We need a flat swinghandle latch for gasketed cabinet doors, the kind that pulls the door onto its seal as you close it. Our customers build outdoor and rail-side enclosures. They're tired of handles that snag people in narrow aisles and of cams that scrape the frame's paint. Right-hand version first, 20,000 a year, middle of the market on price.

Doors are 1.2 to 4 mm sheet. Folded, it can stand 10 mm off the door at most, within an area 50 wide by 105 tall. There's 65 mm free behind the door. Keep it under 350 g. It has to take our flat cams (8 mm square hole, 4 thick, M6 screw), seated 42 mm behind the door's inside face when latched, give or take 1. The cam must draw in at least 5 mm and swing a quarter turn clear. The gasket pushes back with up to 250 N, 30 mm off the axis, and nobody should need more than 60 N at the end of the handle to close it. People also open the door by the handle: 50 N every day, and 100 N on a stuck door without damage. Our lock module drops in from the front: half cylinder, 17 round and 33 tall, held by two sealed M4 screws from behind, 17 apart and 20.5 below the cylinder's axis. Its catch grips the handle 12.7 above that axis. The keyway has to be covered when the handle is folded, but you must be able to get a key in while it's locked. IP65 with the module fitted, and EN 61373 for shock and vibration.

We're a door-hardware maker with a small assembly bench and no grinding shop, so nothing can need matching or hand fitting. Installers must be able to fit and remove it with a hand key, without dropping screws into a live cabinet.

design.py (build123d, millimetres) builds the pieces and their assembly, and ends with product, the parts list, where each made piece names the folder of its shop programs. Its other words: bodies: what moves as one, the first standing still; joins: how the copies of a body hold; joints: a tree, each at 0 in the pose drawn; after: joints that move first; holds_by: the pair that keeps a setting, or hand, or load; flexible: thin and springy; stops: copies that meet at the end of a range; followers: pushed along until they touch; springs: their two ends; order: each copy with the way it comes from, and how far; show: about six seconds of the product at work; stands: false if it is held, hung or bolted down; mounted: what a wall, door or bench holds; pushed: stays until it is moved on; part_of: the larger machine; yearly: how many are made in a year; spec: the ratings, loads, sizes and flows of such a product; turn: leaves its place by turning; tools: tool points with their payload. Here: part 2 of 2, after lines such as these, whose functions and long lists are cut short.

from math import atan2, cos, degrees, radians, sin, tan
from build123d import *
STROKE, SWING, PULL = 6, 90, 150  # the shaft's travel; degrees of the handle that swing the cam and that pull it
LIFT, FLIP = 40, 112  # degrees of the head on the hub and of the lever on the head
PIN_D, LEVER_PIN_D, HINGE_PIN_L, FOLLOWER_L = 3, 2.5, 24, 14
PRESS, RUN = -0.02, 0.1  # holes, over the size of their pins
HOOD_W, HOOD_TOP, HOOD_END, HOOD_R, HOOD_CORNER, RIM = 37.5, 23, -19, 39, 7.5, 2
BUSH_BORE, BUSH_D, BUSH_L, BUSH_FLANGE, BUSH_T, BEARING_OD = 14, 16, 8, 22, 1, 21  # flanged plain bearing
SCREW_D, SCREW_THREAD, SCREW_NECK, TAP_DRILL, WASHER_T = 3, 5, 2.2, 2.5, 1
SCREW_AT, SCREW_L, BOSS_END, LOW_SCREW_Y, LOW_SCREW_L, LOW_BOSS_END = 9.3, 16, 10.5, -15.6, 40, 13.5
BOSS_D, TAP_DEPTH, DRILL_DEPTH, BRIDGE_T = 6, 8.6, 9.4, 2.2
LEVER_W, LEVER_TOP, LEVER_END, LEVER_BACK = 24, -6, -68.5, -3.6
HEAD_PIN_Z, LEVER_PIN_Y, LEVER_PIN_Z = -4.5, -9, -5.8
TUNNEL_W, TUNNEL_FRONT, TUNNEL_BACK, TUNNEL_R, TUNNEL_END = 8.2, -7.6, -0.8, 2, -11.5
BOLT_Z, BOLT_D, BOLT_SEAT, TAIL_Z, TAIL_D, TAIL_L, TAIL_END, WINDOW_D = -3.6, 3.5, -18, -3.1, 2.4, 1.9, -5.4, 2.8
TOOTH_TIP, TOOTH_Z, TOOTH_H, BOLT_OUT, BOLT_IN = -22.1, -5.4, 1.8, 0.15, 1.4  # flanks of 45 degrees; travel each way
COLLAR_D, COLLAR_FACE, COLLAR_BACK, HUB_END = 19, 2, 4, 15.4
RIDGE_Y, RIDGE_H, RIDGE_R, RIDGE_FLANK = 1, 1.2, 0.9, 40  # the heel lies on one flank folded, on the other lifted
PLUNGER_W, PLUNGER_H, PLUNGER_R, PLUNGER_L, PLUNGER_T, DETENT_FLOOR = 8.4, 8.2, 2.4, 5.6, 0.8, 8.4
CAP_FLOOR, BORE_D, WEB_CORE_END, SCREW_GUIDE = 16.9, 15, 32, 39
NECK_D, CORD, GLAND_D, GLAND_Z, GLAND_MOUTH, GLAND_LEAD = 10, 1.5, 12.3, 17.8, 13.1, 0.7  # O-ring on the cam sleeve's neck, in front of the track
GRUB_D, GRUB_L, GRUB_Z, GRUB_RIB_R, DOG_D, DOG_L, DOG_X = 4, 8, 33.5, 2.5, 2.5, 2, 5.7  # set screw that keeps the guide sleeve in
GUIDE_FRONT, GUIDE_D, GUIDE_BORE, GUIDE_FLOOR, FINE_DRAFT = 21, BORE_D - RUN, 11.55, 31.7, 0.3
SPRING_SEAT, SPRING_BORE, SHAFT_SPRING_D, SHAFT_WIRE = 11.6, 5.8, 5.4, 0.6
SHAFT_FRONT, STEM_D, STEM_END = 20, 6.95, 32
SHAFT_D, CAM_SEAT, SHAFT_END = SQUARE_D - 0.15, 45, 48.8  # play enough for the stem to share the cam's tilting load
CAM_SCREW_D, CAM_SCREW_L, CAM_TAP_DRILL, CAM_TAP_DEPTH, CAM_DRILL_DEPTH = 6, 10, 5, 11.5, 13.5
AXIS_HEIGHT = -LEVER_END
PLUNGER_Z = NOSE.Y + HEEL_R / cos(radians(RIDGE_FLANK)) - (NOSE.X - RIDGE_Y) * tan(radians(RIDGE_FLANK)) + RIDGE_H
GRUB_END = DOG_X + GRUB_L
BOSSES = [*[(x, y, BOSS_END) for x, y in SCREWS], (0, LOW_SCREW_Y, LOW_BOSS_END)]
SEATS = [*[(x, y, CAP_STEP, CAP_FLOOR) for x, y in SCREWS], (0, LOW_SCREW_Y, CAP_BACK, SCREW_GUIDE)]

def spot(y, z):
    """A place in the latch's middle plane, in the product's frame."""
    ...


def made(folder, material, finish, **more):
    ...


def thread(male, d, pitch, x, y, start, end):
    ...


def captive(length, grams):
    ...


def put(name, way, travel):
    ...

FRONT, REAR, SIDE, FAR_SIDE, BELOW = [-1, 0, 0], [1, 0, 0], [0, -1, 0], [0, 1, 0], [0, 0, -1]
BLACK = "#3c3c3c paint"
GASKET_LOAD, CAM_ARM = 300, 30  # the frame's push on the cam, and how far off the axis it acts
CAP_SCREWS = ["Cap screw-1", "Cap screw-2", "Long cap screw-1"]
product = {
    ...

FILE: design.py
    "pieces": {
        "Dish": made("dish", "zinc", BLACK, threads=[thread(False, SCREW_D, 0.5, x, y, z, z - TAP_DEPTH) for x, y, z in BOSSES]),
        "Lever": made("lever", "zinc", BLACK),
        "Head": made("head", "stainless steel 17-4 PH", BLACK),
        "Hub": made("hub", "stainless steel 17-4 PH", "stainless steel"),

        "Cap": made("cap", "zinc", "zinc", inside=BLACK, threads=[
            *[thread(False, SCREW_D, 0.5, *seat) for seat in SEATS], {"male": False, "d": GRUB_D, "pitch": 0.7, "from": [GRUB_END, 0, GRUB_Z], "to": [BORE_D / 2, 0, GRUB_Z]}]),
        "Foam seal": made("foam_seal", "foam", "black rubber"),
        "Guide sleeve": made("guide_sleeve", "alloy steel 42CrMo4", "zinc steel"),
        "Cam sleeve": made("cam_sleeve", "stainless steel 420", "stainless steel"),
        "Shaft": made("shaft", "free-cutting steel 11SMnPb30", "zinc steel", threads=[thread(False, CAM_SCREW_D, 1, 0, 0, SHAFT_END, SHAFT_END - CAM_TAP_DEPTH)]),
        "Plunger": made("plunger", "acetal (POM)", "black plastic"),
        "Bolt": made("bolt", "stainless steel 420", "stainless steel"),
        "Scratch guard": made("scratch_guard", "PA6", "black plastic"),
        "Shaft spring": made("shaft_spring", "spring steel", "zinc steel"),
        "Detent spring": made("detent_spring", "stainless spring steel 301", "stainless steel"),
        "Bolt spring": made("bolt_spring", "stainless spring steel 301", "stainless steel"),
        "Cam screw": {"bought": "hexagon socket button screw with collar ISO 7380-2 M6x10, with locking patch", "material": "steel", "finish": "zinc steel", "grams": 4, "threads": [thread(True, CAM_SCREW_D, 1, 0, 0, 0, -CAM_SCREW_L)]},
        "Follower pin": {"bought": f"hardened dowel pin ISO 8734 A {PIN_D}x{FOLLOWER_L}", "material": "hardened bearing steel 100Cr6", "finish": "steel", "grams": 0.8},
        "Head pin": {"bought": f"ISO2338 {PIN_D}x{HINGE_PIN_L}", "material": "stainless steel", "finish": "stainless steel"},
        "Lever pin": {"bought": f"coiled spring pin ISO 8751 {LEVER_PIN_D}x{HINGE_PIN_L}", "material": "stainless spring steel", "finish": "stainless steel", "grams": 0.4, "flexible": True},
        "O-ring": {"bought": f"ORING {NECK_D}x{CORD}", "material": "rubber NBR"},
        "Set screw": {"bought": f"set screw with dog point ISO 4028 M{GRUB_D}x{GRUB_L}, with locking patch", "material": "steel", "finish": "zinc steel", "grams": 0.5,
                      "threads": [thread(True, GRUB_D, 0.7, 0, 0, 0, DOG_L - GRUB_L)]},
        "Hub bush": {"bought": f"flanged plastic plain bearing {BUSH_BORE}x{BUSH_D}x{BUSH_L}, flange {BUSH_FLANGE}x{BUSH_T}", "material": "PA6-GF30", "finish": "dark grey plastic", "grams": 0.8},
        "Hub circlip": {"bought": "circlip DIN 471 14x1", "material": "stainless spring steel", "finish": "stainless steel", "grams": 0.6, "flexible": True},
        "Seal washer": {"bought": f"bonded seal M{SCREW_D}, steel with NBR lip, 3.6x7.5x1", "material": "steel", "finish": "zinc steel", "grams": 0.2},
        "Cap screw": captive(SCREW_L, 0.8),
        "Long cap screw": captive(LOW_SCREW_L, 1.5),
    },
    "bodies": {
        "frame": ["Dish-1", "Cap-1"],
        "drive": ["Hub-1", "Hub circlip-1", "Cam sleeve-1", "Detent spring-1", "Shaft spring-1"],
        "head": ["Head-1", "Head pin-1", "Lever pin-1", "Bolt spring-1", "Scratch guard-1"],
        "lever": ["Lever-1"],
        "bolt": ["Bolt-1"],
        "plunger": ["Plunger-1"],
        "shaft": ["Shaft-1", "Follower pin-1", "Cam screw-1"],
    },
    "joins": [
        ["Foam seal-1", "Cap-1", "overmould"],  # a bead that is dispensed into the groove and cures there
        ["Head pin-1", "Head-1", "press"], ["Lever pin-1", "Head-1", "press"], ["Follower pin-1", "Shaft-1", "press"],
        ["Hub bush-1", "Dish-1", "press"], ["Scratch guard-1", "Head-1", "snap"],
    ],
    "joints": [
        # The lifted handle first turns against the shaft, which the guide holds and the track drives along, then takes it round
        {"name": "turn", "type": "hinge", "on": "frame", "moves": "drive", "at": spot(0, COLLAR_BACK + BUSH_L / 2), "axis": FRONT, "range": [0, PULL + SWING], "after": {"lift": LIFT}},
        {"name": "shaft", "type": "turn-slide", "on": "drive", "moves": "shaft", "at": spot(0, GUIDE_FLOOR), "axis": REAR, "range": {"slide": [-RUN, STROKE + RUN], "turn": [0, PULL]}},
        {"name": "lift", "type": "hinge", "on": "drive", "moves": "head", "at": spot(0, HEAD_PIN_Z), "axis": FAR_SIDE, "range": [0, LIFT], "holds_by": ["Plunger-1", "Head-1"]},
        {"name": "flip", "type": "hinge", "on": "head", "moves": "lever", "at": spot(LEVER_PIN_Y, LEVER_PIN_Z), "axis": FAR_SIDE, "range": [0, FLIP], "holds_by": ["Lever pin-1", "Lever-1"]},
        {"name": "detent", "type": "slide", "on": "drive", "moves": "plunger", "at": spot(RIDGE_Y, COLLAR_BACK), "axis": REAR, "range": [0, DETENT_FLOOR - PLUNGER_Z - PLUNGER_L]},
        {"name": "bolt", "type": "slide", "on": "head", "moves": "bolt", "at": spot(BOLT_SEAT, BOLT_Z), "axis": BELOW, "range": [-BOLT_IN, BOLT_OUT]},
    ],
    "followers": [
        {"joint": "detent", "between": ["Plunger-1", "Head-1"], "toward": -1},
        {"joint": "bolt", "between": ["Bolt-1", "Lever-1"], "toward": 1},
        {"joint": "shaft.slide", "between": ["Follower pin-1", "Cam sleeve-1"], "pushed": True},
        {"joint": "shaft.turn", "between": ["Follower pin-1", "Guide sleeve-1"], "pushed": True},
    ],
    "stops": [
        {"joint": "lift", "at": 0, "between": ["Scratch guard-1", "Dish-1"]},
        {"joint": "lift", "at": LIFT, "between": ["Head-1", "Hub-1"]},
        {"joint": "flip", "at": 0, "between": ["Lever-1", "Head-1"]},
        {"joint": "flip", "at": FLIP, "between": ["Lever-1", "Head-1"]},
        {"joint": "bolt", "at": BOLT_OUT, "between": ["Bolt-1", "Lever pin-1"]},
        *[{"joint": "turn", "at": end, "between": ["Cam sleeve-1", "Follower pin-1"]} for end in (0, PULL + SWING)],  # the guide's slots hold the pin there
    ],
    "springs": [
        {"copy": "Detent spring-1", "from": ["plunger", spot(RIDGE_Y, PLUNGER_Z + PLUNGER_T)], "to": ["drive", spot(RIDGE_Y, DETENT_FLOOR)]},
        {"copy": "Bolt spring-1", "from": ["head", spot(TUNNEL_END, BOLT_Z)], "to": ["bolt", spot(BOLT_SEAT, BOLT_Z)]},
        {"copy": "Shaft spring-1", "from": ["drive", spot(0, SPRING_SEAT)], "to": ["shaft", spot(0, SHAFT_FRONT)]},
    ],
    "order": [
        # Slots, pin, bores, O-ring and bolt are greased as they go in
        {"group": "cartridge", "steps": [
            {"put": ["Cam sleeve-1"]}, put("Shaft spring-1", REAR, 25), put("Shaft-1", REAR, 20), put("Follower pin-1", SIDE, 20),
            put("Guide sleeve-1", REAR, 35), put("O-ring-1", FRONT, 15)]},
        {"group": "pivot", "steps": [{"put": ["Hub-1"]}, put("Detent spring-1", FRONT, 20), put("Plunger-1", FRONT, 20)]},
        {"group": "handle", "steps": [
            {"put": ["Head-1"]}, put("Scratch guard-1", REAR, 10), put("@pivot", REAR, 15), put("Head pin-1", SIDE, 25),
            put("Bolt spring-1", BELOW, 15), put("Bolt-1", BELOW, 20), put("Lever-1", BELOW, 20), put("Lever pin-1", SIDE, 25)]},
        {"group": "front", "steps": [{"put": ["Dish-1"]}, put("Hub bush-1", REAR, 15), put("@handle", FRONT, 30), put("Hub circlip-1", REAR, 10)]},
        {"put": ["Cap-1"]}, put("Foam seal-1", FRONT, 10), put("@front", FRONT, 25),
        *[step for n, name in enumerate(CAP_SCREWS, 1) for step in (put(f"Seal washer-{n}", REAR, 30), put(name, REAR, 45))],
        put("@cartridge", REAR, 40), put("Set screw-1", FAR_SIDE, 15), put("Cam screw-1", REAR, 15),
    ],
    "show": [
        {"move": {"flip": FLIP - 10}, "seconds": 0.7}, {"move": {"flip": 0}, "seconds": 0.6}, {"move": {"lift": LIFT}, "seconds": 0.6},
        {"move": {"turn": PULL + SWING}, "seconds": 1.9}, {"move": {"turn": 0}, "seconds": 1.9}, {"move": {"lift": 0}, "seconds": 0.5},
    ],
    "stands": False,
    "mounted": ["Dish-1"],  # the cap screws clamp the door between dish and cap
    "part_of": "cabinet door",

    "spec": {
        "size": [None, None, HOOD_TOP - LEVER_END], "grams": 316, "ip": 65, "watts": 0,  # the cap is the barrier; the pocket in front of it is open to the weather
        "mates": [["Shaft-1", f"M{CAM_SCREW_D}"]],
        "swap": {"pull": FRONT, "grip": "Lever-1", "tools": True, "undo": CAP_SCREWS},  # the cap comes off to the rear
        "work": [{"drive": "turn", "by": "hand", "out": "shaft.slide", "travel": STROKE, "newtons": GASKET_LOAD}],
        "loads": [{"on": "Shaft-1", "newtons": GASKET_LOAD, "way": REAR, "at": [SHAFT_END, -CAM_ARM, AXIS_HEIGHT]}],
    },
}
